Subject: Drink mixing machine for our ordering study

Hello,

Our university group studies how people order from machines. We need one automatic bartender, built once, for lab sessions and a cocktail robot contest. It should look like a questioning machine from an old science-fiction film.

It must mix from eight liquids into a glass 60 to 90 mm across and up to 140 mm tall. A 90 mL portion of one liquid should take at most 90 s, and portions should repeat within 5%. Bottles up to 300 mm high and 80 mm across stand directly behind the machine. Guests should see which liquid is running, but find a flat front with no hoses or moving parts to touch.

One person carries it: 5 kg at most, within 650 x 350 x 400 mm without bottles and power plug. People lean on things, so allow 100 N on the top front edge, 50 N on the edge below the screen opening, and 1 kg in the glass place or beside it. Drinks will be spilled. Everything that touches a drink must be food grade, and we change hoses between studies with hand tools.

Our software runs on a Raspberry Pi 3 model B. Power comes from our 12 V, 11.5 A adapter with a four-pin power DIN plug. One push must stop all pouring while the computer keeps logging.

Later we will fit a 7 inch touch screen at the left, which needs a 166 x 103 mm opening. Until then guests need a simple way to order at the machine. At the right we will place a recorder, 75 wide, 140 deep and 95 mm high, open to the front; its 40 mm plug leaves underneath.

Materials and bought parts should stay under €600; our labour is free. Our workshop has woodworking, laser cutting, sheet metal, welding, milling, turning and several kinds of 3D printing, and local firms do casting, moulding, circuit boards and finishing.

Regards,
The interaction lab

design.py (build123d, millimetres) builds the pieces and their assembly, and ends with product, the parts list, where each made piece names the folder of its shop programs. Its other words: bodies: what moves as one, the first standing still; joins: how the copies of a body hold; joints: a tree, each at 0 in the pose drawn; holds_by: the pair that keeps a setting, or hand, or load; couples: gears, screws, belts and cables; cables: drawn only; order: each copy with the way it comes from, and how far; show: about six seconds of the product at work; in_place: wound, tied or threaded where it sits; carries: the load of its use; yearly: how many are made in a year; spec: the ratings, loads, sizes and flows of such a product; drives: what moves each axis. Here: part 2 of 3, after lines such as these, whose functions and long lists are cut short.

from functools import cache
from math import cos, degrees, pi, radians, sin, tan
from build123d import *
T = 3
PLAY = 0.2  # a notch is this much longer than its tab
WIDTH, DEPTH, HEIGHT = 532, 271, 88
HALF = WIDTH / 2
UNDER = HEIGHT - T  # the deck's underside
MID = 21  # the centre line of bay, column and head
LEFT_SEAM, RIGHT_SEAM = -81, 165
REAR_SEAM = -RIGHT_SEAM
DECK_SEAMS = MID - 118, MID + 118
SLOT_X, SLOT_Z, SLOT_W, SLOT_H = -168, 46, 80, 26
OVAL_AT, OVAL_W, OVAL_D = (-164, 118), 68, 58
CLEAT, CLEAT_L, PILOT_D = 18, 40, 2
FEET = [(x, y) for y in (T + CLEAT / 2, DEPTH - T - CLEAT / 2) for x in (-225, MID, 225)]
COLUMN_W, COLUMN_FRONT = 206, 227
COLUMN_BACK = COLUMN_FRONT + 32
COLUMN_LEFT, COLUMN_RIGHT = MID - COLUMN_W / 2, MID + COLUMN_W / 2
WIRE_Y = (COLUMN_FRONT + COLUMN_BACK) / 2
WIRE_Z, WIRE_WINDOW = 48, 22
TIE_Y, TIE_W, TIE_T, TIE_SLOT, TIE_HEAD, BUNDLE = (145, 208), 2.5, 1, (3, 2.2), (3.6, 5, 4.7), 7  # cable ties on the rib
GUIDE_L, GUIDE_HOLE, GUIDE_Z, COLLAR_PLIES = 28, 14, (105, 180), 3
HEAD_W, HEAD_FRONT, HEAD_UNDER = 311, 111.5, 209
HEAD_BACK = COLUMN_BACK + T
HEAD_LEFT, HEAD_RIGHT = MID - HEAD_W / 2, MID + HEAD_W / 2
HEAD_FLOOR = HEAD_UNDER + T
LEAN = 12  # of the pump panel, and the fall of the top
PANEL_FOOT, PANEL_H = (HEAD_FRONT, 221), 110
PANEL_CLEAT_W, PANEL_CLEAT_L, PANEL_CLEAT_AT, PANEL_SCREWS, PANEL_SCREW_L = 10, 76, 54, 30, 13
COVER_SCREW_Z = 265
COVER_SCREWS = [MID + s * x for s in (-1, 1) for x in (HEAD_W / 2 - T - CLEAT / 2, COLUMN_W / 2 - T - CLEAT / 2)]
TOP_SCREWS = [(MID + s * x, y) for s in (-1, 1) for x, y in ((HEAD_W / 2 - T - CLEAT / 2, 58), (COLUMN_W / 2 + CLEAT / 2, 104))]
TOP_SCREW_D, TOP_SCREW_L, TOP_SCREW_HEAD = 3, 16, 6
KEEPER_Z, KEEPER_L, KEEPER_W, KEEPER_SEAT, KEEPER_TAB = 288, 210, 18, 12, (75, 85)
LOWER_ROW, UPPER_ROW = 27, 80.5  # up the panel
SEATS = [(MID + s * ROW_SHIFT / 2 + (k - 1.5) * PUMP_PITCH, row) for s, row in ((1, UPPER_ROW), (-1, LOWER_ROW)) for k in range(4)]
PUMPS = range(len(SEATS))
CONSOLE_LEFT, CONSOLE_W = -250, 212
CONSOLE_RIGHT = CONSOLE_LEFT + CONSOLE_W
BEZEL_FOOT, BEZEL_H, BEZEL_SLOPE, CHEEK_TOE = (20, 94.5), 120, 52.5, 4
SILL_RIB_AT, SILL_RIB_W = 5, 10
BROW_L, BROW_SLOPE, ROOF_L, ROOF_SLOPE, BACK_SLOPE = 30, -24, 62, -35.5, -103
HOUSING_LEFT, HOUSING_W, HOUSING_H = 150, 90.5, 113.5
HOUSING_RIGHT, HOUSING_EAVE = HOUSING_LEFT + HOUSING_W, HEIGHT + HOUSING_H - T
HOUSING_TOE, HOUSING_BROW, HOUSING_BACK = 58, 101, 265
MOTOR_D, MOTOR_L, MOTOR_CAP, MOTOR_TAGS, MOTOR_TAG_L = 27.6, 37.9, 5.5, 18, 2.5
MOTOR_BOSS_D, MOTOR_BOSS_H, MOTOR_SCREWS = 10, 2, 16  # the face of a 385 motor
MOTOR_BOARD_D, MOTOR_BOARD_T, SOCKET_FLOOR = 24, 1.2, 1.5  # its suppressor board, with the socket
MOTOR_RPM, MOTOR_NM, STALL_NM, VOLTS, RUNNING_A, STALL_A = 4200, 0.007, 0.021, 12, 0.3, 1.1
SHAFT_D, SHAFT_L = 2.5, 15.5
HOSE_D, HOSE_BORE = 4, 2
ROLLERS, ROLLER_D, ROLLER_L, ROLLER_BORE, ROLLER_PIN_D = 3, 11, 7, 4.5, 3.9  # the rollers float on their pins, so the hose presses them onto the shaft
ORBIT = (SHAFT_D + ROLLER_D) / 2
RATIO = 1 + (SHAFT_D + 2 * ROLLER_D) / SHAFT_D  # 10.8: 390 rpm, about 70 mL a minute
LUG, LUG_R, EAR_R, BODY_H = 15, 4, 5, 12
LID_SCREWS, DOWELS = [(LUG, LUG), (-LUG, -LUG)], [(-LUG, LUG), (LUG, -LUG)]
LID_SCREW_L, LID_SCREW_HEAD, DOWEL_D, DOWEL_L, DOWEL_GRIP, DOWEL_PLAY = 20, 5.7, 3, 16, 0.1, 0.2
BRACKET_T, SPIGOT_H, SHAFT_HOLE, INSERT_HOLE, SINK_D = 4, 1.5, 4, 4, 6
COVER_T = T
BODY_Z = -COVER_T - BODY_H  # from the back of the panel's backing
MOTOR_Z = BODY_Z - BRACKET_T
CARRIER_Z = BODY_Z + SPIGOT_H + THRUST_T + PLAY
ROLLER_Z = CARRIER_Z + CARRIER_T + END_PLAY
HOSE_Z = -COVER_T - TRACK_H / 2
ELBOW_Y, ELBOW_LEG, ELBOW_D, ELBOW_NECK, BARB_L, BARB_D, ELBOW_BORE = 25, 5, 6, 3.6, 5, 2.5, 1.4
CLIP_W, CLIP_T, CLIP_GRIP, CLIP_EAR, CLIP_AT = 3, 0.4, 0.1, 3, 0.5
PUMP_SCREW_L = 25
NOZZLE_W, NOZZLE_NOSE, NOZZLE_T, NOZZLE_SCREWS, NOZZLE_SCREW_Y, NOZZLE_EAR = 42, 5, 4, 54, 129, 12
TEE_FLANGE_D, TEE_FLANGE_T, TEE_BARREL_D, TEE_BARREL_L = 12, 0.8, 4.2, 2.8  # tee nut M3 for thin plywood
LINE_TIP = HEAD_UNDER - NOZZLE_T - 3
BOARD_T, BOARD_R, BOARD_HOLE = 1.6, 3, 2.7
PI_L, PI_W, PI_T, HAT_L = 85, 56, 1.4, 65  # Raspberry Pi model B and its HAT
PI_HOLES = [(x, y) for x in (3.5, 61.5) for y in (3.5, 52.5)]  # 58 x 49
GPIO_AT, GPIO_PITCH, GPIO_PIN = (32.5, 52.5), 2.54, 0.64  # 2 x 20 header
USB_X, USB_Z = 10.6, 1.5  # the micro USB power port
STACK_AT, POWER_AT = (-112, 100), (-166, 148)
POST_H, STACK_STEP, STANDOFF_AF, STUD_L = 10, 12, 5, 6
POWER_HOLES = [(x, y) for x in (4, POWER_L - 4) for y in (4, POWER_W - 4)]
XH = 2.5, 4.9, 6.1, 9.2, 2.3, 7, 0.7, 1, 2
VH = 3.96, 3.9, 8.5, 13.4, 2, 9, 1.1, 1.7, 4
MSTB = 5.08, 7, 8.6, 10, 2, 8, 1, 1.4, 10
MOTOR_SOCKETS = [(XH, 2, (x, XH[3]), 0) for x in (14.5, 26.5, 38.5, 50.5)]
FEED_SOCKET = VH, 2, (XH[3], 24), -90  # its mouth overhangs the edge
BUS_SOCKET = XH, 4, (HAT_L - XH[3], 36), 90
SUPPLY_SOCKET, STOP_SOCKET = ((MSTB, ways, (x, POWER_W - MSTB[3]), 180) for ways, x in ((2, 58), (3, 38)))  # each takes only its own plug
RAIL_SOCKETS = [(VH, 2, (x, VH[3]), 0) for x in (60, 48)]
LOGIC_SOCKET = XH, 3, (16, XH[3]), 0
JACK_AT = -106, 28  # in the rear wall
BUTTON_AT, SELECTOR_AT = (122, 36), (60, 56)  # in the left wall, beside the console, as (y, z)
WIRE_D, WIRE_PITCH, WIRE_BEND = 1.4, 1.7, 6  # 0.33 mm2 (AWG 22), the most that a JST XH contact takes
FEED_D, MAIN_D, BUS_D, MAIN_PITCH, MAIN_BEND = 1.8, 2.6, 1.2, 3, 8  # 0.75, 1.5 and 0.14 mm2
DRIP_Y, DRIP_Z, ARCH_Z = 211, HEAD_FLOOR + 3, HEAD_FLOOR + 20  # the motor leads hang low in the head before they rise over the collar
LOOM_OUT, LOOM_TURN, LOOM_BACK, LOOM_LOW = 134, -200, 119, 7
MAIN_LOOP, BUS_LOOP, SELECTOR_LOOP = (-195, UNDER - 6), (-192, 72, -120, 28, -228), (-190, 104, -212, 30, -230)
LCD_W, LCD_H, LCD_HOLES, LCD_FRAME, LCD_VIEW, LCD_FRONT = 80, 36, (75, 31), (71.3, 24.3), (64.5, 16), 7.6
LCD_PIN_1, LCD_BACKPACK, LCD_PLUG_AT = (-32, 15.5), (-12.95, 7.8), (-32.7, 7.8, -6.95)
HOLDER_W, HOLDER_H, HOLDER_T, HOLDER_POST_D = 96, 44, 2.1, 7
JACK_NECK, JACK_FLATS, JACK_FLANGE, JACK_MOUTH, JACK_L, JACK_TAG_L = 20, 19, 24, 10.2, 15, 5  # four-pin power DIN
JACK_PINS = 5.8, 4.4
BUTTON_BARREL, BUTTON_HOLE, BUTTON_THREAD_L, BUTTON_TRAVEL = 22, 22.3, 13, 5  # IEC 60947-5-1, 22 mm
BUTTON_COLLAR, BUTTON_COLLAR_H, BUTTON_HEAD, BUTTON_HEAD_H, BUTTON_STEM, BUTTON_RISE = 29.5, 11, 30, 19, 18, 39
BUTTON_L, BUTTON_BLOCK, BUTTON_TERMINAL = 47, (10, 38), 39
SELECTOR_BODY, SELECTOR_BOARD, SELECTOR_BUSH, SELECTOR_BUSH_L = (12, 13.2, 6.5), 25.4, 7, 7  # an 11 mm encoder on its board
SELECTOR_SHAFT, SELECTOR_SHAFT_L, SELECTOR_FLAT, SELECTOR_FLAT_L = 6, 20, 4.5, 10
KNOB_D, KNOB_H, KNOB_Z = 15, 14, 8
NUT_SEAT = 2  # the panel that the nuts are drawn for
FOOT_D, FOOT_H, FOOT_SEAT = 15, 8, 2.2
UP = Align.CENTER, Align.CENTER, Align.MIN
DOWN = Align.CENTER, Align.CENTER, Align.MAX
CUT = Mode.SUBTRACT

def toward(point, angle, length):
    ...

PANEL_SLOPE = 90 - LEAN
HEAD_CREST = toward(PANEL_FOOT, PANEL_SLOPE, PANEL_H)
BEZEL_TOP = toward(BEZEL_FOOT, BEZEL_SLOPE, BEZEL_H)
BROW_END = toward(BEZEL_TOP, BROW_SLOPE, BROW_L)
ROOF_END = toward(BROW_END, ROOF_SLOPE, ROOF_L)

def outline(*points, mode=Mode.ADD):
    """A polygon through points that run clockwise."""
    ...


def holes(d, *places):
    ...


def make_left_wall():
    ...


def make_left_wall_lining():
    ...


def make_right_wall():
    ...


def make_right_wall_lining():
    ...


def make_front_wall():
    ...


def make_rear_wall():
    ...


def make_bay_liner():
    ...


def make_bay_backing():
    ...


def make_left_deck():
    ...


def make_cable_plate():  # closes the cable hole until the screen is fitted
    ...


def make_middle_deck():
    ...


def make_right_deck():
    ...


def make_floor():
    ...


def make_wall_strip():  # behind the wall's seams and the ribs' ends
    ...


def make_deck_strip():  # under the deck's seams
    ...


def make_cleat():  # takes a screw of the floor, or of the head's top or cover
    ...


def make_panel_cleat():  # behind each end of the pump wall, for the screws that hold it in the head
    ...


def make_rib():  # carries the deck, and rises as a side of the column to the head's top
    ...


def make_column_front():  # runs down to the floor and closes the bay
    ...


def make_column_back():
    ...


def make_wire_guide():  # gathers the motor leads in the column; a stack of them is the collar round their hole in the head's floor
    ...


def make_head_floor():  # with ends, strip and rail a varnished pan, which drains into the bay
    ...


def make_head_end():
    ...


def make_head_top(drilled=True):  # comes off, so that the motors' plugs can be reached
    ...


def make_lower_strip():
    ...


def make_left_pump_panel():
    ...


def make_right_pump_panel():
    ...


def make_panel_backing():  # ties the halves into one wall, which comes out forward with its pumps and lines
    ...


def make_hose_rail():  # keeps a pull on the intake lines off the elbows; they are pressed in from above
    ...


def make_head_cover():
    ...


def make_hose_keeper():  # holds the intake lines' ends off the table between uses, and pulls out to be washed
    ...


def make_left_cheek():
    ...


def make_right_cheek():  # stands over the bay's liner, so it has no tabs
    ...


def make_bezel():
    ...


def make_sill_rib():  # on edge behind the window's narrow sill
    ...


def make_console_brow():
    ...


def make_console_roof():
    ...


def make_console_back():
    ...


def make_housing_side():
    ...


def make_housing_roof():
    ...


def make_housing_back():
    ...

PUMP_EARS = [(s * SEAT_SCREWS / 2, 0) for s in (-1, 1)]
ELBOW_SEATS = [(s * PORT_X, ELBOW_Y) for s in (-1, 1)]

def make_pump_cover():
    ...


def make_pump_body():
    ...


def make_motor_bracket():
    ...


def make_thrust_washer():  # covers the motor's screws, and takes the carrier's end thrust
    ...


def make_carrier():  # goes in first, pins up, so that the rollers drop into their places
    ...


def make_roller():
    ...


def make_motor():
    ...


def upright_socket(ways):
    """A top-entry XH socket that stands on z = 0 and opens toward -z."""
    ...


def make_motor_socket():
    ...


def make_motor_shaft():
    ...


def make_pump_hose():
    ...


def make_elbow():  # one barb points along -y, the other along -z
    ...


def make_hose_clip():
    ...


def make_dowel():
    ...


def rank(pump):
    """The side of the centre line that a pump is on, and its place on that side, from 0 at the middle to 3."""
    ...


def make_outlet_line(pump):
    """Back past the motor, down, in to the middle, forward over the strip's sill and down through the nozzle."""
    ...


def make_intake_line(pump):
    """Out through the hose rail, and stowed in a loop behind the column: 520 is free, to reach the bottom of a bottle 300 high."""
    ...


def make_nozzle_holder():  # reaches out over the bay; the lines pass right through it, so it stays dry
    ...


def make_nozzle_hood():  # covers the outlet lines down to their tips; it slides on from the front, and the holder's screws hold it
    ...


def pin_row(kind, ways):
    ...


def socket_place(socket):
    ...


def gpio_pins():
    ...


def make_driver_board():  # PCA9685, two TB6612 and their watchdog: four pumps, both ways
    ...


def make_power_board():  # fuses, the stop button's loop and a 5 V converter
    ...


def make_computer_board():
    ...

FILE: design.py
def make_computer_chips():
    with BuildPart() as chips:
        for x, y, *size in ((27, 31, 14, 14, 1.2), (57, 35, 9, 9, 1), (4, 28, 3, 22, 5.5), (45, 11.5, 3, 22, 5.5), (53.5, 6, 7, 12, 6), (*GPIO_AT, 20 * GPIO_PITCH, 2 * GPIO_PITCH, 2.5)):
            with Locations((x, y, PI_T)):  # processor, hub, screen and camera sockets, audio socket, header
                Box(*size, align=UP)
        with BuildSketch(Plane.XY.offset(PI_T)):
            with Locations(*gpio_pins()):
                Circle(GPIO_PIN / 2)
        extrude(amount=8.5)
    return chips.part


def make_computer_ports():
    with BuildPart() as ports:
        for x, y, *size in ((76.5, 10.25, 21, 16, 13.5), (78.5, 29, 17, 13.2, 15.6), (78.5, 47, 17, 13.2, 15.6), (32, 4.5, 15, 11.5, 6.5), (USB_X, 2, 7.6, 5.6, 2 * USB_Z)):
            with Locations((x, y, PI_T)):  # network, two double USB, HDMI, power
                Box(*size, align=UP)
        for x, y, z, *size in ((82, 10.25, 6, 14, 12, 8), *[(83, y, z, 10, 12.2, 5) for y in (29, 47) for z in (4, 12)], (32, 1, 3.5, 14, 9, 4.5), (USB_X, 1, USB_Z, 6.9, 6, 1.9)):
            with Locations((x, y, PI_T + z)):
                Box(*size, mode=CUT)
    return ports.part


def make_usb_plug():
    with BuildPart() as plug:
        with Locations((0, 1.2, 0)):
            Box(6.9, 5.6, 1.94)  # its latch springs grip in the port
        with Locations((0, -8.6, 0)):
            Box(10, 14, 6)
    return plug.part


@cache
def make_stacking_header():  # a socket under the board, whose long pins rise through it
    with BuildPart() as header:
        with Locations(GPIO_AT):
            Box(20 * GPIO_PITCH, 2 * GPIO_PITCH, 8.5, align=DOWN)
        with Locations(*gpio_pins()):
            Cylinder(GPIO_PIN / 2, BOARD_T + 9.5, align=UP)
            with Locations((0, 0, -8.5)):
                Cylinder(GPIO_PIN / 2, 6.5, align=UP, mode=CUT)
    return header.part


@cache
def make_socket(kind, ways):  # stands on the board, with its mouth toward -y
    pitch, extra, high, mouth, heel, deep, pin = kind[:7]
    wide = (ways - 1) * pitch + extra
    with BuildPart() as socket:
        with Locations((0, (heel - mouth) / 2, 0)):
            Box(wide, mouth + heel, high, align=UP)
        with Locations((0, deep / 2 - mouth, high / 2)):
            Box(wide - 1.6, deep, high - 1.6, mode=CUT)
            Box(1.4, deep, high / 2, align=UP, mode=CUT)  # keyway
        with Locations(*pin_row(kind, ways)):
            Cylinder(pin / 2, BOARD_T + 1.5, align=DOWN)
            with Locations(Location((0, deep - mouth, high / 2), (90, 0, 0))):
                Cylinder(pin / 2, deep - 2, align=UP)
    return socket.part


@cache
def make_plug(kind, ways):  # drawn in its socket's place
    pitch, extra, high, mouth, _, deep, pin, _, out = kind
    wide = (ways - 1) * pitch + extra
    with BuildPart() as plug:
        with Locations((0, (deep - out) / 2 - mouth, high / 2)):
            Box(wide - 1.7, deep + out, high - 1.7)
            Box(1.2, deep + out, high / 2, align=UP)  # key
        with Locations(*pin_row(kind, ways)), Locations(Location((0, deep - mouth, high / 2), (90, 0, 0))):
            Cylinder(pin / 2, deep - 1, align=UP, mode=CUT)
    return plug.part


@cache
def make_standoff(length, stud=0):
    with BuildPart() as standoff:
        with BuildSketch():
            RegularPolygon(STANDOFF_AF / 2, 6, major_radius=False, rotation=30)
        extrude(amount=length)
        with Locations((0, 0, length)):
            Cylinder(1.25, 5 if stud else length, align=DOWN, mode=CUT)  # M2.5
        if stud:
            Cylinder(1.25, stud, align=DOWN)
    return standoff.part


# Display

def make_display_holder():  # glued behind the slot
    with BuildPart() as holder:
        with BuildSketch():
            RectangleRounded(HOLDER_W, HOLDER_H, T)
        extrude(amount=HOLDER_T)
        with GridLocations(*LCD_HOLES, 2, 2):
            Cylinder(HOLDER_POST_D / 2, LCD_FRONT, align=UP)
            with Locations((0, 0, LCD_FRONT)):
                Hole(1.5, 5.5)  # heat-set insert M2
        Box(LCD_FRAME[0] + 0.6, LCD_FRAME[1] + 0.6, LCD_FRONT, align=UP, mode=CUT)
    return holder.part


def lcd_pins():
    return [(LCD_PIN_1[0] + GPIO_PITCH * k, LCD_PIN_1[1]) for k in range(16)]


def make_display_board():
    with BuildPart() as board:
        with BuildSketch():
            Rectangle(LCD_W, LCD_H)
            with GridLocations(*LCD_HOLES, 2, 2):
                Circle(1.25, mode=CUT)
            holes(1, *lcd_pins())
        extrude(amount=-BOARD_T)
    return board.part


def make_display_frame():
    with BuildPart() as frame:
        Box(*LCD_FRAME, LCD_FRONT, align=UP)
        Box(LCD_FRAME[0] - 1, LCD_FRAME[1] - 1, LCD_FRONT - 0.5, align=UP, mode=CUT)
        Box(*LCD_VIEW, LCD_FRONT, align=UP, mode=CUT)
    return frame.part


def make_display_glass():
    with BuildPart() as glass:
        Box(LCD_FRAME[0] - 1, LCD_FRAME[1] - 1, LCD_FRONT - 0.5, align=UP)
    return glass.part


def make_display_backpack():
    (x, y), back = LCD_BACKPACK, -BOARD_T - 2.5
    with BuildPart() as backpack:
        for *place, size in ((x, LCD_PIN_1[1], -BOARD_T, (40.6, 2.5, 2.5)), (x, y, back, (41.5, 19, 1.6)), (x + 7, y - 1, back - 1.6, (6.5, 6.5, 4.8)),
                             (x - 6, y - 1, back - 1.6, (7.5, 10.3, 2.4)), (x - 18.5, y, back - 1.6, (2.5, 10.16, 2.5)), (x + 19, y - 3, back - 1.6, (2.5, 10.16, 2.5))):
            with Locations(tuple(place)):  # pin strip, board, contrast trimmer, port expander, bus header, backlight jumper
                Box(*size, align=DOWN)
        with Locations(*[(*pin, -3.4) for pin in lcd_pins()]):
            Box(0.6, 0.6, 8.2)
        with Locations(Location(LCD_PLUG_AT, (0, -90, 0))), GridLocations(0, GPIO_PITCH, 1, 4):
            Box(0.6, 0.6, 8.75, align=UP)  # ground, supply, data, clock
    return backpack.part


def make_display_plug():
    with BuildPart() as plug:
        Box(2.5, 4 * GPIO_PITCH, 14, align=UP)
        with GridLocations(0, GPIO_PITCH, 1, 4):
            Box(0.56, 0.56, 9, align=UP, mode=CUT)  # contacts, which grip the pins
    return plug.part


# Parts in the walls, feet and fasteners

def make_power_socket():
    with BuildPart() as socket:
        Cylinder(JACK_NECK / 2, JACK_L, align=DOWN)
        Box(JACK_NECK, JACK_FLATS, JACK_L, align=DOWN, mode=Mode.INTERSECT)
        Cylinder(JACK_FLANGE / 2, 2, align=UP)
        chamfer(socket.edges().group_by(Axis.Z)[-1], 0.5)
        with Locations((0, 0, -8)):
            Cylinder(JACK_MOUTH / 2, 10, align=UP, mode=CUT)  # for the adapter's four-pin power DIN plug
            with Locations((0, JACK_MOUTH / 2)):
                Box(2.4, 2, 10, align=UP, mode=CUT)  # keyway
    return socket.part


def make_power_socket_contacts():  # two for each pole, joined by its tag
    with BuildPart() as contacts:
        with Locations((0, 0, -8)), GridLocations(*JACK_PINS, 2, 2):
            Cylinder(1.1, 7, align=UP)
            Cylinder(0.75, 7, align=UP, mode=CUT)
        with Locations((0, 0, -JACK_L)), GridLocations(JACK_PINS[0], 0, 2, 1):
            Box(0.6, JACK_PINS[1] + 2, JACK_TAG_L, align=DOWN)
    return contacts.part


def make_panel_nut(thread, flats, height, turn=0):
    with BuildPart() as nut:
        with BuildSketch(Plane.XY.offset(-NUT_SEAT)):
            RegularPolygon(flats / 2, 6, major_radius=False, rotation=turn)
            holes(thread + 0.04, (0, 0))
        extrude(amount=-height)
    return nut.part


def make_stop_switch():
    with BuildPart() as switch:
        Cylinder(BUTTON_COLLAR / 2, BUTTON_COLLAR_H, align=UP)
        fillet(switch.edges().group_by(Axis.Z)[-1], 1.2)
        Cylinder(BUTTON_BARREL / 2, BUTTON_THREAD_L, align=DOWN)
        with Locations((0, 0, BUTTON_COLLAR_H)):
            Hole(BUTTON_STEM / 2 + 0.15, BUTTON_TRAVEL + 1)
    return switch.part


def make_stop_button():
    with BuildPart() as button:
        with Locations((0, 0, BUTTON_RISE)):
            Cylinder(BUTTON_HEAD / 2, BUTTON_HEAD_H, align=DOWN)
        fillet(button.edges().group_by(Axis.Z)[-1], BUTTON_HEAD_H / 2)
        fillet(button.edges().group_by(Axis.Z)[0], 1.5)
        with Locations((0, 0, BUTTON_COLLAR_H - 0.8)):
            Cylinder(BUTTON_STEM / 2, BUTTON_HEAD_H, align=UP)
    return button.part


def make_stop_contacts():
    with BuildPart() as contacts:
        with Locations((0, 0, -BUTTON_THREAD_L)):
            Box(BUTTON_COLLAR, BUTTON_COLLAR, 6, align=DOWN)  # clips on the barrel's end
        fillet(contacts.edges().filter_by(Axis.Z), 2)
        with Locations((0, 0, -BUTTON_L)):
            Box(*BUTTON_BLOCK, BUTTON_L - BUTTON_THREAD_L - 6, align=UP)
            with GridLocations(0, BUTTON_BLOCK[1] - 10, 1, 2):
                Cylinder(3.25, 1, align=UP, mode=CUT)  # terminal screws
        with Locations((0, 0, -BUTTON_TERMINAL)), GridLocations(0, BUTTON_BLOCK[1], 1, 2):
            Box(4.5, 4, 4.5, mode=CUT)  # a wire goes in at each end
    return contacts.part


def make_selector():  # its seat, z = 0, lies behind the wall
    back = -SELECTOR_BODY[2] - BOARD_T
    with BuildPart() as selector:
        Box(*SELECTOR_BODY, align=DOWN)
        Cylinder(SELECTOR_BUSH / 2, SELECTOR_BUSH_L, align=UP)
        Cylinder(SELECTOR_SHAFT / 2 - 0.45, SELECTOR_BUSH_L, align=UP, mode=CUT)
        with Locations((0, 0, back)):
            Box(SELECTOR_BOARD, SELECTOR_BOARD, BOARD_T, align=UP)
            add(upright_socket(4))
    return selector.part


def make_selector_shaft():
    with BuildPart() as shaft:
        with Locations((0, 0, 0.6)):
            Cylinder(SELECTOR_SHAFT / 2 - 0.5, SELECTOR_BUSH_L, align=UP)
        with Locations((0, 0, SELECTOR_SHAFT_L)):
            Cylinder(SELECTOR_SHAFT / 2, SELECTOR_SHAFT_L - SELECTOR_BUSH_L - 0.6, align=DOWN)
            with Locations((0, SELECTOR_FLAT)):
                Box(SELECTOR_SHAFT, SELECTOR_SHAFT, SELECTOR_FLAT_L, align=DOWN, mode=CUT)
    return shaft.part


def make_selector_knob():
    with BuildPart() as knob:
        with Locations((0, 0, KNOB_Z)):
            Cylinder(KNOB_D / 2, KNOB_H, align=UP)
            chamfer(knob.edges().group_by(Axis.Z)[-1], 1)
            with PolarLocations(KNOB_D / 2 + 0.4, 12):  # flutes
                Cylinder(1, KNOB_H, align=UP, mode=CUT)
        add(make_selector_shaft(), mode=CUT)
    return knob.part


@cache
def make_foot():
    with BuildPart() as foot:
        Cone(6.25, FOOT_D / 2, FOOT_H, align=DOWN)
        fillet(foot.edges().group_by(Axis.Z)[0], 1)
        Hole(1.65)
        with Locations((0, 0, -FOOT_SEAT)):
            Cylinder(3.4, FOOT_H, align=DOWN, mode=CUT)
            Cylinder(4.2, 1, align=UP, mode=CUT)  # round its washer
    return foot.part


@cache
def make_foot_washer():
    with BuildPart() as washer:
        with Locations((0, 0, -FOOT_SEAT)):
            Cylinder(4.2, 1, align=UP)
        Hole(1.65)
    return washer.part


@cache
def make_screw(d, length, head_d, head_h, key=0, flange=0):
    """A round-headed screw with a hexagon socket of that key, or with a cross recess."""
    with BuildPart() as screw:
        Cylinder(head_d / 2, head_h, align=UP)
        fillet(screw.edges().group_by(Axis.Z)[-1], 0.5 * head_h)
        if flange:
            Cylinder(flange / 2, 0.6, align=UP)
        Cylinder(d / 2, length, align=DOWN)
        chamfer(screw.edges().group_by(Axis.Z)[0], 0.12 * d)
        with BuildSketch(Plane.XY.offset(head_h)):
            if key:
                RegularPolygon(key / 2, 6, major_radius=False)
            else:
                Rectangle(0.9 * d, 0.2 * d)
                Rectangle(0.2 * d, 0.9 * d)
        extrude(amount=-0.6 * head_h, mode=CUT)
    return screw.part


@cache
def make_motor_screw():
    with BuildPart() as screw:
        Cone(1.25, 2.8, 1.55, align=DOWN)
        Cylinder(1.25, 8, align=DOWN)
        with BuildSketch():
            RegularPolygon(0.75, 6, major_radius=False)
        extrude(amount=-1.1, mode=CUT)
    return screw.part


@cache
def make_top_screw():
    sink = (TOP_SCREW_HEAD - TOP_SCREW_D) / 2
    with BuildPart() as screw:
        with BuildSketch(Plane.XZ):
            outline((0, 0), (TOP_SCREW_HEAD / 2, 0), (TOP_SCREW_D / 2, -sink), (TOP_SCREW_D / 2, 1.2 * TOP_SCREW_D - TOP_SCREW_L), (0.1, -TOP_SCREW_L), (0, -TOP_SCREW_L))
        revolve(axis=Axis.Z)
        with Locations(Rot(0, 0, 0), Rot(0, 0, 90)):
            Box(2.7, 0.6, 1.3, align=DOWN, mode=CUT)
    return screw.part


@cache
def make_cable_tie():  # closed round the bundle of motor leads and through the rib, whose face is at x = 0
    with BuildPart() as tie:
        with BuildSketch():
            with Locations(((T - BUNDLE) / 2, 0)):
                RectangleRounded(BUNDLE + T + 2 * TIE_T, BUNDLE + 2 * TIE_T, TIE_T)
                Rectangle(BUNDLE + T, BUNDLE, mode=CUT)
        extrude(amount=TIE_W / 2, both=True)
        with Locations((-BUNDLE - TIE_HEAD[0] / 2, 0, 0)):
            Box(*TIE_HEAD)
    return tie.part


@cache
def make_tee_nut():
    with BuildPart() as nut:
        Cylinder(TEE_FLANGE_D / 2, TEE_FLANGE_T, align=UP)
        Cylinder(TEE_BARREL_D / 2 + 0.02, TEE_BARREL_L, align=DOWN)
        Hole(1.5)  # M3
    return nut.part


@cache
def make_insert(d, length):
    with BuildPart() as insert:
        Cylinder((d + 1) / 2, length, align=DOWN)
        Hole(d / 2)
    return insert.part


# Places

def at(x, y, z):
    return Vector(x, y, z + FOOT_H)


def lying(z, x=0, y=0):
    return Location(at(x, y, z))


def facing(y, x=0):
    """An upright panel whose front face is at y."""
    return Plane(at(x, y + T, 0), x_dir=(1, 0, 0), z_dir=(0, -1, 0)).location


def sideways(x):
    """An upright panel whose left face is at x."""
    return Plane(at(x, 0, 0), x_dir=(0, 1, 0), z_dir=(1, 0, 0)).location


def outward(slope):
    return Vector(0, -sin(radians(slope)), cos(radians(slope)))


def sloping(start, slope):
    """A panel whose outer face runs from start at that slope."""
    return Plane(at(0, *start) - outward(slope) * T, x_dir=(1, 0, 0), z_dir=outward(slope)).location


FLIP = Rot(180, 0, 0)
PANEL = sloping(PANEL_FOOT, PANEL_SLOPE)
TOP = sloping(HEAD_CREST, -LEAN)
SEAT_PLACES = [Location(seat, 180 if seat[1] == UPPER_ROW else 0) for seat in SEATS]  # the ports of both rows point between the rows
PUMP_PLACES = [PANEL * Pos(0, 0, -T) * seat for seat in SEAT_PLACES]
ROLLER_PLACES = [pump * Pos(*toward((0, 0), -90 + 360 / ROLLERS * k, ORBIT), ROLLER_Z) for pump in PUMP_PLACES for k in range(ROLLERS)]
EARS, LUGS = ([pump * Pos(*place) for pump in PUMP_PLACES for place in places] for places in (PUMP_EARS, LID_SCREWS))
ELBOW_PLACES = [pump * Pos(*seat, HOSE_Z) for pump in PUMP_PLACES for seat in ELBOW_SEATS]
MOTOR_SOCKET_PLACES = [pump * Pos(0, 0, MOTOR_Z - MOTOR_L - MOTOR_TAG_L - MOTOR_BOARD_T) for pump in PUMP_PLACES]
PANEL_CLEATS = [PANEL * Pos(MID + s * (HEAD_W / 2 - T - PANEL_CLEAT_W / 2), PANEL_CLEAT_AT, -T - CLEAT / 2) * Rot(0, s * 90, 90) for s in (-1, 1)]  # their z points outward
NOZZLE_SCREW_PLACES = [(MID + s * NOZZLE_SCREWS / 2, NOZZLE_SCREW_Y) for s in (-1, 1)]
WALL_STRIPS = [(LEFT_SEAM, T), (COLUMN_RIGHT - T / 2, T), (RIGHT_SEAM, T), (REAR_SEAM, DEPTH - 2 * T), (RIGHT_SEAM, DEPTH - 2 * T)]
STACK_POSTS = [(STACK_AT[0] - x, STACK_AT[1] - y) for x, y in PI_HOLES]
POWER_POSTS = [(POWER_AT[0] + x, POWER_AT[1] + y) for x, y in POWER_HOLES]
BOARD_POSTS = STACK_POSTS + POWER_POSTS
BOARD_Z = T + POST_H
DRIVER_Z = [BOARD_Z + PI_T + STACK_STEP + k * (BOARD_T + STACK_STEP) for k in range(2)]
COMPUTER, *DRIVERS = [lying(z, *STACK_AT) * Rot(0, 0, 180) for z in (BOARD_Z, *DRIVER_Z)]
POWER = lying(BOARD_Z, *POWER_AT)
USB_PLUG = COMPUTER * Pos(USB_X, 0, PI_T + USB_Z)
DISPLAY = Plane(at(SLOT_X, T + LCD_FRONT, SLOT_Z), x_dir=(1, 0, 0), z_dir=(0, -1, 0)).location
DISPLAY_POSTS = [DISPLAY * post * FLIP for post in GridLocations(*LCD_HOLES, 2, 2).local_locations]
DISPLAY_PLUG = DISPLAY * Location(LCD_PLUG_AT, (0, -90, 0))
JACK = Plane(at(JACK_AT[0], DEPTH, JACK_AT[1]), x_dir=(1, 0, 0), z_dir=(0, 1, 0)).location
BUTTON, SELECTOR = (Plane(at(x, *place), x_dir=(0, 0, 1), z_dir=(-1, 0, 0)).location for x, place in ((-HALF, BUTTON_AT), (T - HALF, SELECTOR_AT)))
UPRIGHT_PLUG = Pos(0, 0, -SOCKET_FLOOR) * Rot(90, 0, 0) * Pos(0, XH[3] - XH[5], -XH[2] / 2)  # a plug's place in an upright socket
SELECTOR_PLUG = SELECTOR * Pos(0, 0, -SELECTOR_BODY[2] - BOARD_T) * UPRIGHT_PLUG
MOTOR_PLUGS = [place * UPRIGHT_PLUG for place in MOTOR_SOCKET_PLACES]


def on_board(board, socket):
    return board * Pos(0, 0, BOARD_T) * socket_place(socket)


TWO_WAY = [on_board(board, socket) for board in DRIVERS for socket in MOTOR_SOCKETS]
FEED_WAY = [on_board(board, FEED_SOCKET) for board in DRIVERS] + [on_board(POWER, socket) for socket in RAIL_SOCKETS]
FOUR_WAY = [on_board(board, BUS_SOCKET) for board in DRIVERS]
THREE_WAY, MAIN_WAY, STOP_WAY = (on_board(POWER, socket) for socket in (LOGIC_SOCKET, SUPPLY_SOCKET, STOP_SOCKET))

if __name__ == "__main__":
    assembly = Compound(children=[
        facing(0) * make_front_wall(),  # Front wall-1
        facing(DEPTH - T) * make_rear_wall(),  # Rear wall-1
        lying(0) * make_left_wall(),  # Left wall-1
        lying(0) * make_left_wall_lining(),  # Left wall lining-1
        lying(0) * make_right_wall(),  # Right wall-1
        lying(0) * make_right_wall_lining(),  # Right wall lining-1
        facing(-T) * make_bay_liner(),  # Bay liner-1
        facing(-T) * make_bay_backing(),  # Bay backing-1
        lying(UNDER) * make_left_deck(),  # Left deck-1
        lying(HEIGHT, *OVAL_AT) * make_cable_plate(),  # Cable plate-1
        lying(UNDER) * make_middle_deck(),  # Middle deck-1
        lying(UNDER) * make_right_deck(),  # Right deck-1
        lying(0) * make_floor(),  # Floor-1
        *[facing(y, x) * make_wall_strip() for x, y in WALL_STRIPS],  # Wall strip
        *[lying(UNDER - T, x, DEPTH / 2) * make_deck_strip() for x in DECK_SEAMS],  # Deck strip
        *[lying(T + CLEAT / 2, *foot) * make_cleat() for foot in FEET],  # Cleat
        *[lying(COVER_SCREW_Z, x, COLUMN_BACK - CLEAT / 2) * Rot(90, 0, 90) * make_cleat() for x in COVER_SCREWS],  # Cleat
        *[TOP * Pos(*screw, -CLEAT / 2) * Rot(0, 0, 90) * make_cleat() for screw in TOP_SCREWS],  # Cleat
        *[lying(0, *foot) * make_foot() for foot in FEET],  # Foot
        *[lying(0, *foot) * make_foot_washer() for foot in FEET],  # Foot washer
        *[lying(-FOOT_SEAT, *foot) * FLIP * make_screw(2.9, 16, 5.5, 2.4) for foot in FEET],  # Case screw
        *[lying(COVER_SCREW_Z, x, HEAD_BACK) * Rot(-90, 0, 0) * make_screw(2.9, 16, 5.5, 2.4) for x in COVER_SCREWS],  # Case screw
        *[sideways(x) * make_rib() for x in (COLUMN_LEFT, COLUMN_RIGHT - T)],  # Rib
        *[lying(WIRE_Z, COLUMN_LEFT, y) * Rot(90, 0, 0) * make_cable_tie() for y in TIE_Y],  # Cable tie
        facing(COLUMN_FRONT) * make_column_front(),  # Column front-1
        facing(COLUMN_BACK - T) * make_column_back(),  # Column back-1
        *[lying(z, MID, WIRE_Y) * make_wire_guide() for z in (*GUIDE_Z, *range(HEAD_FLOOR, HEAD_FLOOR + COLLAR_PLIES * T, T))],  # Wire guide
        lying(HEAD_UNDER) * make_head_floor(),  # Head floor-1
        *[sideways(x) * make_head_end() for x in (HEAD_LEFT, HEAD_RIGHT - T)],  # Head end
        TOP * make_head_top(),  # Head top-1
        *[TOP * Pos(*screw, T) * make_top_screw() for screw in TOP_SCREWS],  # Top screw
        facing(HEAD_FRONT) * make_lower_strip(),  # Lower strip-1
        PANEL * make_left_pump_panel(),  # Left pump panel-1
        PANEL * make_right_pump_panel(),  # Right pump panel-1
        PANEL * Pos(0, 0, -T) * make_panel_backing(),  # Panel backing-1
        *[place * make_panel_cleat() for place in PANEL_CLEATS],  # Panel cleat
        *[place * Pos(s * PANEL_SCREWS / 2, 0, PANEL_CLEAT_W / 2 + T) * make_screw(2.9, PANEL_SCREW_L, 5.5, 2.4) for place in PANEL_CLEATS for s in (-1, 1)],  # Panel screw
        facing(HEAD_BACK - T) * make_hose_rail(),  # Hose rail-1
        facing(HEAD_BACK - T) * make_head_cover(),  # Head cover-1
        lying(KEEPER_Z) * make_hose_keeper(),  # Hose keeper-1
        sideways(CONSOLE_LEFT) * make_left_cheek(),  # Left cheek-1
        sideways(CONSOLE_RIGHT - T) * make_right_cheek(),  # Right cheek-1
        sloping(BEZEL_FOOT, BEZEL_SLOPE) * make_bezel(),  # Bezel-1
        sloping(toward(BEZEL_FOOT, BEZEL_SLOPE, SILL_RIB_AT), BEZEL_SLOPE - 90) * make_sill_rib(),  # Sill rib-1
        sloping(BEZEL_TOP, BROW_SLOPE) * make_console_brow(),  # Console brow-1
        sloping(BROW_END, ROOF_SLOPE) * make_console_roof(),  # Console roof-1
        sloping(ROOF_END, BACK_SLOPE) * make_console_back(),  # Console back-1
        *[sideways(x) * make_housing_side() for x in (HOUSING_LEFT, HOUSING_RIGHT - T)],  # Housing side
        lying(HOUSING_EAVE) * make_housing_roof(),  # Housing roof-1
        facing(HOUSING_BACK - T) * make_housing_back(),  # Housing back-1
        *[pump * Pos(0, 0, -COVER_T) * make_pump_cover() for pump in PUMP_PLACES],  # Pump cover
        *[pump * Pos(0, 0, BODY_Z) * make_pump_body() for pump in PUMP_PLACES],  # Pump body
        *[pump * Pos(0, 0, MOTOR_Z) * make_motor_bracket() for pump in PUMP_PLACES],  # Motor bracket
        *[pump * Pos(0, 0, MOTOR_Z) * make_motor() for pump in PUMP_PLACES],  # Motor
        *[pump * Pos(0, 0, MOTOR_Z) * make_motor_shaft() for pump in PUMP_PLACES],  # Motor shaft
        *[place * make_motor_socket() for place in MOTOR_SOCKET_PLACES],  # Motor socket

        *[pump * Pos(s * MOTOR_SCREWS / 2, 0, BODY_Z + SPIGOT_H - PLAY) * make_motor_screw() for pump in PUMP_PLACES for s in (-1, 1)],  # Motor screw
        *[pump * Pos(0, 0, BODY_Z + SPIGOT_H) * make_thrust_washer() for pump in PUMP_PLACES],  # Thrust washer
        *[pump * Pos(0, 0, CARRIER_Z) * make_carrier() for pump in PUMP_PLACES],  # Carrier
        *[place * make_roller() for place in ROLLER_PLACES],  # Roller
        *[pump * Pos(0, 0, HOSE_Z) * make_pump_hose() for pump in PUMP_PLACES],  # Pump hose
        *[place * make_elbow() for place in ELBOW_PLACES],  # Elbow
        *[place * Pos(0, 0, -ELBOW_LEG - CLIP_AT) * make_hose_clip() for place in ELBOW_PLACES],  # Hose clip
        *[pump * Pos(*place, BODY_Z + (BODY_H - DOWEL_L) / 2) * make_dowel() for pump in PUMP_PLACES for place in DOWELS],  # Dowel
        *[place * Pos(0, 0, BODY_Z) * make_insert(3, 4) for place in EARS + LUGS],  # Insert
        *[lug * make_screw(3, LID_SCREW_L, LID_SCREW_HEAD, 1.65, 2) for lug in LUGS],  # Lid screw
        *[ear * Pos(0, 0, 2 * T) * make_screw(3, PUMP_SCREW_L, 5.2, 1.65, 2, 6.9) for ear in EARS],  # Pump screw
        lying(HEAD_UNDER - NOZZLE_T) * make_nozzle_holder(),  # Nozzle holder-1
        lying(LINE_TIP) * make_nozzle_hood(),  # Nozzle hood-1
        *[lying(HEAD_FLOOR, *place) * make_tee_nut() for place in NOZZLE_SCREW_PLACES],  # Tee nut
        *[lying(LINE_TIP, *place) * FLIP * make_screw(3, 12, 5.7, 1.65, 2) for place in NOZZLE_SCREW_PLACES],  # Nozzle screw
        Location() * make_outlet_line(0),  # Outlet line A-1
        Location() * make_outlet_line(1),  # Outlet line B-1
        Location() * make_outlet_line(2),  # Outlet line C-1
        Location() * make_outlet_line(3),  # Outlet line D-1
        Location() * make_outlet_line(4),  # Outlet line E-1
        Location() * make_outlet_line(5),  # Outlet line F-1
        Location() * make_outlet_line(6),  # Outlet line G-1
        Location() * make_outlet_line(7),  # Outlet line H-1
        Location() * make_intake_line(0),  # Intake line A-1
        Location() * make_intake_line(1),  # Intake line B-1
        Location() * make_intake_line(2),  # Intake line C-1
        Location() * make_intake_line(3),  # Intake line D-1
        Location() * make_intake_line(4),  # Intake line E-1
        Location() * make_intake_line(5),  # Intake line F-1
        Location() * make_intake_line(6),  # Intake line G-1
        Location() * make_intake_line(7),  # Intake line H-1
        *[lying(T, *post) * make_standoff(POST_H) for post in BOARD_POSTS],  # Board post
        *[lying(z - STACK_STEP, *post) * make_standoff(STACK_STEP, STUD_L) for z in DRIVER_Z for post in STACK_POSTS],  # Stack post
        *[lying(0, *post) * FLIP * make_screw(2.5, 6, 5, 2.1) for post in BOARD_POSTS],  # Board screw
        *[lying(DRIVER_Z[1] + BOARD_T, *post) * make_screw(2.5, 6, 5, 2.1) for post in STACK_POSTS],  # Board screw
        *[lying(BOARD_Z + BOARD_T, *post) * make_screw(2.5, 6, 5, 2.1) for post in POWER_POSTS],  # Board screw
        COMPUTER * make_computer_board(),  # Computer board-1
        COMPUTER * make_computer_chips(),  # Computer chips-1
        COMPUTER * make_computer_ports(),  # Computer ports-1
        USB_PLUG * make_usb_plug(),  # USB plug-1
        *[board * make_driver_board() for board in DRIVERS],  # Driver board
        *[board * make_stacking_header() for board in DRIVERS],  # Stacking header
        POWER * make_power_board(),  # Power board-1
        *[place * make_socket(XH, 2) for place in TWO_WAY],  # Two-way socket
        *[place * make_plug(XH, 2) for place in TWO_WAY + MOTOR_PLUGS],  # Two-way plug
        THREE_WAY * make_socket(XH, 3),  # Three-way socket-1
        THREE_WAY * make_plug(XH, 3),  # Three-way plug-1
        *[place * make_socket(XH, 4) for place in FOUR_WAY],  # Four-way socket
        *[place * make_plug(XH, 4) for place in (*FOUR_WAY, SELECTOR_PLUG)],  # Four-way plug
        *[place * make_socket(VH, 2) for place in FEED_WAY],  # Feed socket
        *[place * make_plug(VH, 2) for place in FEED_WAY],  # Feed plug
        MAIN_WAY * make_socket(MSTB, 2),  # Main socket-1
        MAIN_WAY * make_plug(MSTB, 2),  # Main plug-1
        STOP_WAY * make_socket(MSTB, 3),  # Stop socket-1
        STOP_WAY * make_plug(MSTB, 3),  # Stop plug-1
        DISPLAY * Pos(0, 0, LCD_FRONT) * FLIP * make_display_holder(),  # Display holder-1
        DISPLAY * make_display_board(),  # Display board-1
        DISPLAY * make_display_frame(),  # Display frame-1
        DISPLAY * make_display_glass(),  # Display glass-1
        DISPLAY * make_display_backpack(),  # Display backpack-1
        DISPLAY_PLUG * make_display_plug(),  # Display plug-1
        *[post * make_insert(2, 4) for post in DISPLAY_POSTS],  # Small insert
        *[post * Pos(0, 0, BOARD_T) * make_screw(2, 6, 4, 1.6) for post in DISPLAY_POSTS],  # Display screw
        JACK * make_power_socket(),  # Power socket-1
        JACK * make_power_socket_contacts(),  # Power socket contacts-1
        JACK * Pos(0, 0, NUT_SEAT - T) * make_panel_nut(JACK_NECK, 24, 4, 30),  # Power socket nut-1
        BUTTON * make_stop_switch(),  # Stop switch-1
        BUTTON * make_stop_button(),  # Stop button-1
        BUTTON * Pos(0, 0, NUT_SEAT - T) * make_panel_nut(BUTTON_BARREL, 27, 6),  # Stop switch nut-1
        BUTTON * make_stop_contacts(),  # Stop contacts-1
        SELECTOR * make_selector(),  # Selector-1
        SELECTOR * make_selector_shaft(),  # Selector shaft-1
        SELECTOR * Pos(0, 0, T - NUT_SEAT) * FLIP * make_panel_nut(SELECTOR_BUSH, 10, 2),  # Selector nut-1
        SELECTOR * make_selector_knob(),  # Selector knob-1
    ])


# The product

LETTERS, BUS_COLOURS = "ABCDEFGH", ("black", "red", "blue", "yellow")
AXIS = outward(PANEL_SLOPE)
X, Y, Z = Vector(1, 0, 0), Vector(0, 1, 0), Vector(0, 0, 1)
PANELS = ["Front wall", "Rear wall", "Left wall", "Left wall lining", "Right wall", "Right wall lining", "Bay liner", "Bay backing", "Left deck", "Middle deck",
          "Right deck", "Floor", "Cable plate", "Wall strip", "Deck strip", "Rib", "Column front", "Column back", "Wire guide", "Head floor", "Head end", "Head top",
          "Lower strip", "Left pump panel", "Right pump panel", "Panel backing", "Hose rail", "Head cover", "Left cheek", "Right cheek", "Bezel",
          "Sill rib", "Console brow", "Console roof", "Console back", "Housing side", "Housing roof", "Housing back"]


def made(name, material, finish):
    return {name: {"folder": name.lower().replace(" ", "_"), "material": material, "finish": finish}}


def bought(what, material, finish, grams, *threads, **more):
    return {"bought": what, "material": material, "finish": finish, "grams": grams, **({"threads": list(threads)} if threads else {}), **more}


def thread(male, d, pitch, z0, z1, x=0):
    return {"male": male, "d": d, "pitch": pitch, "from": [x, 0, z0], "to": [x, 0, z1]}


def copies(name, first, last=None):
    return [f"{name}-{k}" for k in range(first, (last or first) + 1)]


def of_pump(name, pump, each=1):
    return copies(name, pump * each + 1, (pump + 1) * each)


def joined(how, name, *others):
    return [[one if one[-1].isdigit() else one + "-1" for one in (name, other)] + [how] for other in others]


def put(names, way=None, travel=60):
    names = [name if name[-1].isdigit() or name[0] == "@" else name + "-1" for name in ([names] if isinstance(names, str) else names)]
    return {"put": names, **({"from": way, "travel": travel} if way else {})}


def group(name, *steps):
    return {"group": name, "steps": list(steps)}


def pouring_way(pump):
    """1 if a pump pours when it turns counterclockwise, seen from the front, and -1 if clockwise."""
    return -1 if (SEATS[pump][0] < MID) == (SEATS[pump][1] == LOWER_ROW) else 1


def at_port(name, pump, outlet):
    return of_pump(name, pump, 2)[(pouring_way(pump) > 0) == outlet]


def line_of(pump, outlet):
    return f"{('Intake', 'Outlet')[outlet]} line {LETTERS[pump]}-1"


def inserts_of(pump):
    return of_pump("Insert", pump, 2) + of_pump("Insert", pump + len(SEATS), 2)


def pump_steps(pump):
    """A pump is stacked up on its motor. The hose is laid in one port and wound in by turning the carrier; then cover and screws close the unit, and it goes on the wall."""
    one, letter = lambda name, each=1: of_pump(name, pump, each), LETTERS[pump]
    return [group(f"body {letter}", put(one("Pump body")), put(one("Dowel", 2), AXIS, 20)),
            group(f"pump {letter}", put(one("Motor bracket")), put(inserts_of(pump), AXIS, 15), put(one("Motor") + one("Motor shaft") + one("Motor socket"), -AXIS, 30),
                  put(one("Motor screw", 2), AXIS, 30), put(f"@body {letter}", AXIS, 30), put(one("Thrust washer"), AXIS, 30), put(one("Carrier"), AXIS, 30),
                  put(one("Roller", ROLLERS), AXIS, 30), put(one("Elbow", 2), AXIS, 30), {**put(one("Pump hose")), "in_place": "wound"},
                  put(one("Pump cover"), AXIS, 30), put(one("Lid screw", 2), AXIS, 30)),
            put(f"@pump {letter}", -AXIS, 80), put(one("Pump screw", 2), AXIS, 40)]


def line_steps(pump, outlet):
    return [{**put(line_of(pump, outlet)), "in_place": "threaded"}, {**put(at_port("Hose clip", pump, outlet)), "along": line_of(pump, outlet)}]


def friction_planet(pump):
    rollers, shaft, track = of_pump("Roller", pump, ROLLERS), f"Motor shaft-{pump + 1}", f"Pump hose-{pump + 1}"
    rolls = {"drive": f"motor {LETTERS[pump]}", "friction": True, "planet": True}
    spin = (1 / RATIO - 1) * SHAFT_D / ROLLER_D
    return [*[{"follows": f"roller pin {pump * ROLLERS + k + 1}", "ratio": spin, "between": [roller, shaft if k else track], **rolls} for k, roller in enumerate(rollers)],
            {"follows": f"pump {LETTERS[pump]}", "ratio": 1 / RATIO, "between": [rollers[1], track], **rolls}]


def pour(pumps, turns, seconds):
    return {"move": {f"motor {LETTERS[k]}": round(360 * turns * RATIO) * pouring_way(k) for k in pumps}, "seconds": seconds, "steady": True}


def wire(finish, d, *corners, bend=WIRE_BEND):
    """A wire that runs straight from corner to corner, with round bends."""
    through = [(corners[0], corners[1] - corners[0])]
    for before, corner, after in zip(corners, corners[1:], corners[2:]):
        for far, sign in ((before, -1), (after, 1)):
            way = (far - corner).normalized()
            share = 0.95 if far in (corners[0], corners[-1]) else 0.48
            through.append((corner + way * min(bend, share * (far - corner).length), way * sign))
    through.append((corners[-1], corners[-1] - corners[-2]))
    return {"d": d, "finish": finish + " plastic", "through": [["frame", point, way.normalized()] for point, way in through]}


def plug_tail(place, kind, ways, pin, out=0):
    """Where a wire leaves its plug, or a point that far out along it."""
    return (place * Pos(pin_row(kind, ways)[pin][0], -kind[3] - kind[8] - out, kind[2] / 2)).position


def motor_lead(pump, pole):
    """From the motor's plug through a drip loop and over the collar, down the column in a bundle of 4 x 4, along the rib, and through a slack loop up to the driver."""
    (side, place), (board, socket) = rank(pump), divmod(pump, len(MOTOR_SOCKETS))
    layer, lane = place < 2, (2 * (place % 2) + pole) * WIRE_PITCH
    row, column = side * (layer + 0.5) * WIRE_PITCH, 1.5 * WIRE_PITCH - lane
    start, end = plug_tail(MOTOR_PLUGS[pump], XH, 2, pole), plug_tail(TWO_WAY[pump], XH, 2, pole)
    drip, low, x, y, z = DRIP_Y + lane, DRIP_Z + layer * WIRE_PITCH, MID + row, WIRE_Y + column, WIRE_Z - row
    run, out, turn = COLUMN_LEFT - BUNDLE / 2 - column, LOOM_OUT + column, LOOM_TURN + row
    back, under = LOOM_BACK + (2 * board + pole) * WIRE_PITCH, LOOM_LOW + socket * WIRE_PITCH
    return wire(("red", "black")[pole], WIRE_D, start, start + AXIS * ((drip - start.Y) / AXIS.Y), at(start.X, drip, low), at(x, drip, low), at(x, drip, ARCH_Z + column),
                at(x, y, ARCH_Z + column), at(x, y, z), at(run, y, z), at(run, out, z), at(turn, out, z), at(turn, back, under), at(end.X, back, under), Vector(end.X, back, end.Z), end)


def feed_lead(board, pin):
    start, end = plug_tail(FEED_WAY[2 + board], VH, 2, pin), plug_tail(FEED_WAY[board], VH, 2, pin)
    pitch = FEED_D + PLAY
    x, y = COLUMN_LEFT - T - (2 * board + pin) * pitch, start.Y - WIRE_BEND - 1 - (2 * board + 1 - pin) * pitch
    return wire(("red", "black")[pin], FEED_D, start, Vector(start.X, y, start.Z), Vector(x, y, start.Z + (0.5 - pin) * 2 * pitch), Vector(x, end.Y + 16, end.Z), Vector(x, end.Y, end.Z), end)


def logic_lead(pin):
    start, end = plug_tail(THREE_WAY, XH, 3, 2 * pin), (USB_PLUG * Pos(1 - 2 * pin, -15.6, 0)).position
    y = (start.Y + end.Y) / 2 + 2 * pin - 1
    return wire(("red", "black")[pin], WIRE_D, start, Vector(start.X, y, end.Z), Vector(end.X, y, end.Z), end)


def main_lead(pin):
    start, end = plug_tail(MAIN_WAY, MSTB, 2, pin), (JACK * Pos((0.5 - pin) * JACK_PINS[0], 0, -JACK_L - JACK_TAG_L)).position
    out, back = start.Y + MAIN_BEND + 1, end.Y - MAIN_BEND - 1 - (1 - pin) * MAIN_PITCH
    turn, high = MAIN_LOOP[0] + pin * MAIN_PITCH, MAIN_LOOP[1] - (2 + pin) * MAIN_PITCH
    return wire(("red", "black")[pin], MAIN_D, start, Vector(start.X, out, start.Z), at(start.X, out, high), at(turn, out, high), Vector(turn, back, end.Z), Vector(end.X, back, end.Z), end, bend=MAIN_BEND)


def stop_lead(pin):
    terminal = lambda out: (BUTTON * Pos(0, (2 * pin - 1) * (BUTTON_BLOCK[1] / 2 + out), -BUTTON_TERMINAL)).position
    start, turn = plug_tail(STOP_WAY, MSTB, 3, 2 * pin), terminal(MAIN_BEND)
    out, high = start.Y + MAIN_BEND + 1 + MAIN_PITCH, MAIN_LOOP[1] - pin * MAIN_PITCH
    return wire("red", MAIN_D, start, Vector(start.X, out, start.Z), at(start.X, out, high), at(turn.X, out, high), at(turn.X, turn.Y, high), turn, terminal(-2), bend=MAIN_BEND)


def bus_lead(pin):
    start, end = plug_tail(FOUR_WAY[1], XH, 4, pin), (DISPLAY_PLUG * Pos(0, (1.5 - pin) * GPIO_PITCH, 14)).position
    out, high, turn, front, back = (size + side * pin * WIRE_PITCH for size, side in zip(BUS_LOOP, (0, 0, -1, 1, -1)))
    return wire(BUS_COLOURS[pin], BUS_D, start, Vector(out, start.Y, start.Z), at(out, start.Y, high), at(turn, start.Y, high), at(turn, front, high), at(back, front, high),
                Vector(back, end.Y, end.Z), end)


def selector_lead(pin):
    start, end = plug_tail(FOUR_WAY[0], XH, 4, pin), plug_tail(SELECTOR_PLUG, XH, 4, pin)
    out, rear, turn, front, back = (size + side * pin * WIRE_PITCH for size, side in zip(SELECTOR_LOOP, (-1, -1, 1, -1, -1)))
    level = lambda x, y: Vector(x, y, start.Z)
    return wire(BUS_COLOURS[pin], BUS_D, start, level(out, start.Y), level(out, rear), level(turn, rear), level(turn, front), level(back, front), Vector(back, end.Y, end.Z), end)


MOTOR = f"brushed DC motor 385, 12 V, 5500 rpm idle, 7 mN m at 0.4 A, stall {STALL_A} A, blasted shaft {SHAFT_D} x {SHAFT_L}, with suppressor board, PTC and XH socket"
COMPUTER_UNIT = "single-board computer Raspberry Pi 3 model B, 5 V 2.5 A"
DISPLAY_UNIT = "LCD module with I2C backpack 1602, 16 x 2, 80 x 36, 5 V"
JACK_UNIT = "DC power socket, panel, four-pin power DIN, keyed, M20, 24 V 15 A"
BUTTON_UNIT = "emergency stop button 22 mm, 30 mm head, twist release, 1 NC, 10 A"
SELECTOR_UNIT = "rotary encoder module, I2C, 5 V, 20 detents, push switch, shaft 20, with XH socket"
FOOT_UNIT = "rubber foot 15 x 8, screw hole M3, 5 kg"
HOSE = "food-grade silicone hose, bore 2, outside 4"

product = {
    "name": "Drink mixing bartender machine",
    "yearly": 1,
    "pieces": {
        **{key: piece for name in PANELS for key, piece in made(name, "plywood", "maple").items()},
        **made("Cleat", "beech", "beech"),
        **made("Panel cleat", "beech", "beech"),
        **made("Hose keeper", "acetal (POM)", "white plastic"),
        **made("Pump cover", "acrylic", "smoked clear"),
        **made("Pump body", "acetal (POM)", "black plastic"),
        **made("Motor bracket", "acetal (POM)", "black plastic"),
        **made("Thrust washer", "acetal (POM)", "black plastic"),
        **made("Carrier", "PA12", "#45403c plastic"),
        **made("Roller", "acetal (POM)", "black plastic"),
        **made("Nozzle holder", "PETG", "#d9c7a3 plastic"),
        **made("Nozzle hood", "PETG", "#d9c7a3 plastic"),
        **made("Display holder", "PETG", "black plastic"),
        **made("Driver board", "FR4", "blue"),
        **made("Power board", "FR4", "green"),
        "Motor": bought(MOTOR, "steel", "zinc steel", 75, *[thread(False, 2.5, 0.45, 0, -3, s * MOTOR_SCREWS / 2) for s in (-1, 1)]),
        "Motor shaft": bought(MOTOR, "stainless steel 420", "stainless steel", 2.0),
        "Motor socket": bought(MOTOR, "epoxy board with parts", "white plastic", 1.5),
        "Pump hose": bought("food-grade TPV pump hose, black, bore 2, outside 4", "TPE", "black rubber", 0.9, tube=HOSE_D),
        **{f"Outlet line {letter}": bought(HOSE, "silicone", "clear", 2.9) for letter in LETTERS},
        **{f"Intake line {letter}": bought(HOSE, "silicone", "clear", 7.2) for letter in LETTERS},
        "Elbow": bought("barbed elbow for hose of 2 mm bore, food grade", "PP", "white plastic", 0.2),
        "Hose clip": bought("spring band clip for hose of 4 mm, stainless", "stainless spring steel 301", "stainless steel", 0.18),
        "Dowel": {"bought": f"ISO2338 {DOWEL_D}x{DOWEL_L}", "finish": "stainless steel"},
        "Lid screw": {"bought": f"ISO7380 M3x{LID_SCREW_L}", "finish": "stainless steel"},
        "Tee nut": bought("pronged tee nut M3 for thin plywood, stainless", "stainless steel 304", "stainless steel", 0.8, thread(False, 3, 0.5, TEE_FLANGE_T, -TEE_BARREL_L)),
        "Panel screw": {"bought": f"TAPPING 2.9x{PANEL_SCREW_L}"},
        "Motor screw": {"bought": "ISO10642 M2.5x8", "finish": "stainless steel"},  # with a nylon locking patch
        "Pump screw": bought("flanged button head socket screw M3 x 25, black stainless, with a nylon locking patch", "stainless steel 304", "blackened steel", 1.7, thread(True, 3, 0.5, 0, -PUMP_SCREW_L)),
        "Nozzle screw": {"bought": "ISO7380 M3x12", "finish": "stainless steel"},
        "Case screw": {"bought": "TAPPING 2.9x16"},
        "Top screw": {"bought": f"WOOD {TOP_SCREW_D}x{TOP_SCREW_L}"},
        "Cable tie": bought("nylon tie, strap 2.5 x 1, 80 N, closed through two slots", "PA6", "black plastic", 0.2),
        "Board screw": {"bought": "ISO7045 M2.5x6"},
        "Display screw": {"bought": "ISO7045 M2x6"},
        "Insert": {"bought": "INSERT M3x4"},
        "Small insert": {"bought": "INSERT M2x4"},
        "Foot": bought(FOOT_UNIT, "rubber", "black rubber", 1.23),
        "Foot washer": bought(FOOT_UNIT, "zinc steel", "zinc steel", 0.37),
        "Board post": bought("hexagon standoff M2.5 x 10, female-female, 5 across flats, brass", "brass", "brass", 1.5, thread(False, 2.5, 0.45, 0, POST_H / 2), thread(False, 2.5, 0.45, POST_H, POST_H / 2)),
        "Stack post": bought("male-female hexagon standoff M2.5 x 12 + 6, 5 across flats, brass", "brass", "brass", 2.24, thread(True, 2.5, 0.45, -0.675, -STUD_L), thread(False, 2.5, 0.45, STACK_STEP, STACK_STEP - 5)),
        "Computer board": bought(COMPUTER_UNIT, "FR4", "green", 17),
        "Computer chips": bought(COMPUTER_UNIT, "epoxy", "black plastic", 7),
        "Computer ports": bought(COMPUTER_UNIT, "steel", "nickel", 18),
        "USB plug": bought("micro USB plug with solder tags, 3 A", "PVC", "black plastic", 2),
        "Stacking header": bought("stacking header 2x20, 2.54 mm pitch, 8.5 mm high, long pins", "PBT-GF30", "black plastic", 4),
        **{f"{word}-way {part}": bought(f"JST XH {what}, {ways} ways, 3 A", "PA6", "white plastic", 0.15 * ways)
           for word, ways in (("Two", 2), ("Three", 3), ("Four", 4)) for part, what in (("socket", "side-entry board socket"), ("plug", "keyed crimp plug"))},
        "Feed socket": bought("JST VH side-entry board socket, 2 ways, 10 A", "PA6", "white plastic", 0.8),
        "Feed plug": bought("JST VH keyed crimp plug, 2 ways, 10 A", "PA6", "white plastic", 0.8),
        **{f"{word} {part}": bought(f"{what}, {ways} ways, 5.08 mm, 12 A", "PA6", "green plastic", grams * ways)
           for word, ways in (("Main", 2), ("Stop", 3)) for part, what, grams in (("socket", "MSTBA side-entry board socket", 0.5), ("plug", "MSTB keyed crimp plug", 1))},
        "Display board": bought(DISPLAY_UNIT, "glass-filled epoxy board", "green", 8.8),
        "Display frame": bought(DISPLAY_UNIT, "mild steel", "black", 8),
        "Display glass": bought(DISPLAY_UNIT, "glass and acrylic light guide", "#2a2622 plastic", 15.2),
        "Display backpack": bought(DISPLAY_UNIT, "epoxy board with parts", "black", 6),
        "Display plug": bought("crimp plug, 4 ways, 2.54 mm pitch, 3 A", "PA6", "black plastic", 0.6),
        "Power socket": bought(JACK_UNIT, "pa6, glass-filled", "black plastic", 6.4, thread(True, JACK_NECK, 1, -JACK_L, 0)),
        "Power socket contacts": bought(JACK_UNIT, "brass, nickel-plated", "nickel", 0.8),
        "Power socket nut": bought(JACK_UNIT, "brass, nickel-plated", "nickel", 6.2, thread(False, JACK_NECK, 1, -NUT_SEAT - 4, -NUT_SEAT)),
        "Stop switch": bought(BUTTON_UNIT, "pa6", "yellow plastic", 14, thread(True, BUTTON_BARREL, 1.5, 0, -BUTTON_THREAD_L)),
        "Stop button": bought(BUTTON_UNIT, "pa6", "red plastic", 9),
        "Stop switch nut": bought(BUTTON_UNIT, "pa6", "grey plastic", 2, thread(False, BUTTON_BARREL, 1.5, -NUT_SEAT, -NUT_SEAT - 6)),
        "Stop contacts": bought(BUTTON_UNIT, "pa6", "grey plastic", 17),
        "Selector": bought(SELECTOR_UNIT, "zinc steel", "zinc steel", 7.5, thread(True, SELECTOR_BUSH, 0.75, 0, SELECTOR_BUSH_L)),
        "Selector shaft": bought(SELECTOR_UNIT, "aluminium", "aluminium", 1.2),
        "Selector nut": bought(SELECTOR_UNIT, "zinc steel", "zinc steel", 0.7, thread(False, SELECTOR_BUSH, 0.75, -NUT_SEAT, -NUT_SEAT - 2)),
        "Selector knob": bought("control knob for shaft 6 mm D, 15 x 14, black", "ABS", "black plastic", 2),
    },
    "bodies": {
        "frame": [],
        **{f"rotor {LETTERS[k]}": of_pump("Carrier", k) for k in PUMPS},
        **{f"shaft {LETTERS[k]}": of_pump("Motor shaft", k) for k in PUMPS},
        **{f"roller {k + 1}": [f"Roller-{k + 1}"] for k in range(len(ROLLER_PLACES))},
        "button": ["Stop button-1"],
        "knob": ["Selector shaft-1", "Selector knob-1"],
    },
    "joins": [
        *joined("glue", "Column front", "Rib-1", "Rib-2", "Bay liner", "Bay backing", "Wire guide-1", "Wire guide-2", "Head floor"),
        *joined("glue", "Column back", "Rib-1", "Rib-2", "Wire guide-1", "Wire guide-2", "Head floor"),
        *joined("glue", "Bay backing", "Bay liner", "Front wall", "Middle deck"),
        *joined("glue", "Front wall", "Wall strip-1", "Wall strip-2", "Wall strip-3", "Cleat-2", "Middle deck", "Right deck"),
        *joined("glue", "Rear wall", "Rib-1", "Rib-2", "Wall strip-4", "Wall strip-5", "Cleat-5", "Left deck", "Middle deck", "Right deck"),
        *joined("glue", "Left wall lining", "Left wall", "Wall strip-1", "Wall strip-4", "Cleat-1", "Cleat-4", "Left deck", "Display holder"),
        *joined("glue", "Right wall lining", "Right wall", "Wall strip-3", "Wall strip-5", "Cleat-3", "Cleat-6", "Right deck"),
        *joined("glue", "Rib-1", "Wall strip-1", "Middle deck", "Head floor", "Cleat-8", "Cleat-12"),
        *joined("glue", "Rib-2", "Wall strip-2", "Middle deck", "Head floor", "Cleat-10", "Cleat-14"),
        *joined("glue", "Deck strip-1", "Left deck", "Middle deck"),
        *joined("glue", "Deck strip-2", "Right deck", "Middle deck"),
        *joined("glue", "Head floor", "Head end-1", "Head end-2", "Lower strip", "Hose rail", "Wire guide-3"),
        *joined("glue", "Wire guide-4", "Wire guide-3", "Wire guide-5"),
        *joined("glue", "Head end-1", "Hose rail", "Lower strip", "Cleat-7", "Cleat-11"),
        *joined("glue", "Head end-2", "Hose rail", "Lower strip", "Cleat-9", "Cleat-13"),
        *joined("glue", "Panel backing", "Left pump panel", "Right pump panel", *copies("Panel cleat", 1, 2)),
        *joined("snap", "Head cover", "Hose keeper"),
        *joined("glue", "Sill rib", "Bezel", "Left cheek", "Right cheek"),
        *[join for side in ("Left cheek", "Right cheek") for join in joined("glue", side, "Bezel", "Console brow", "Console roof", "Console back")],
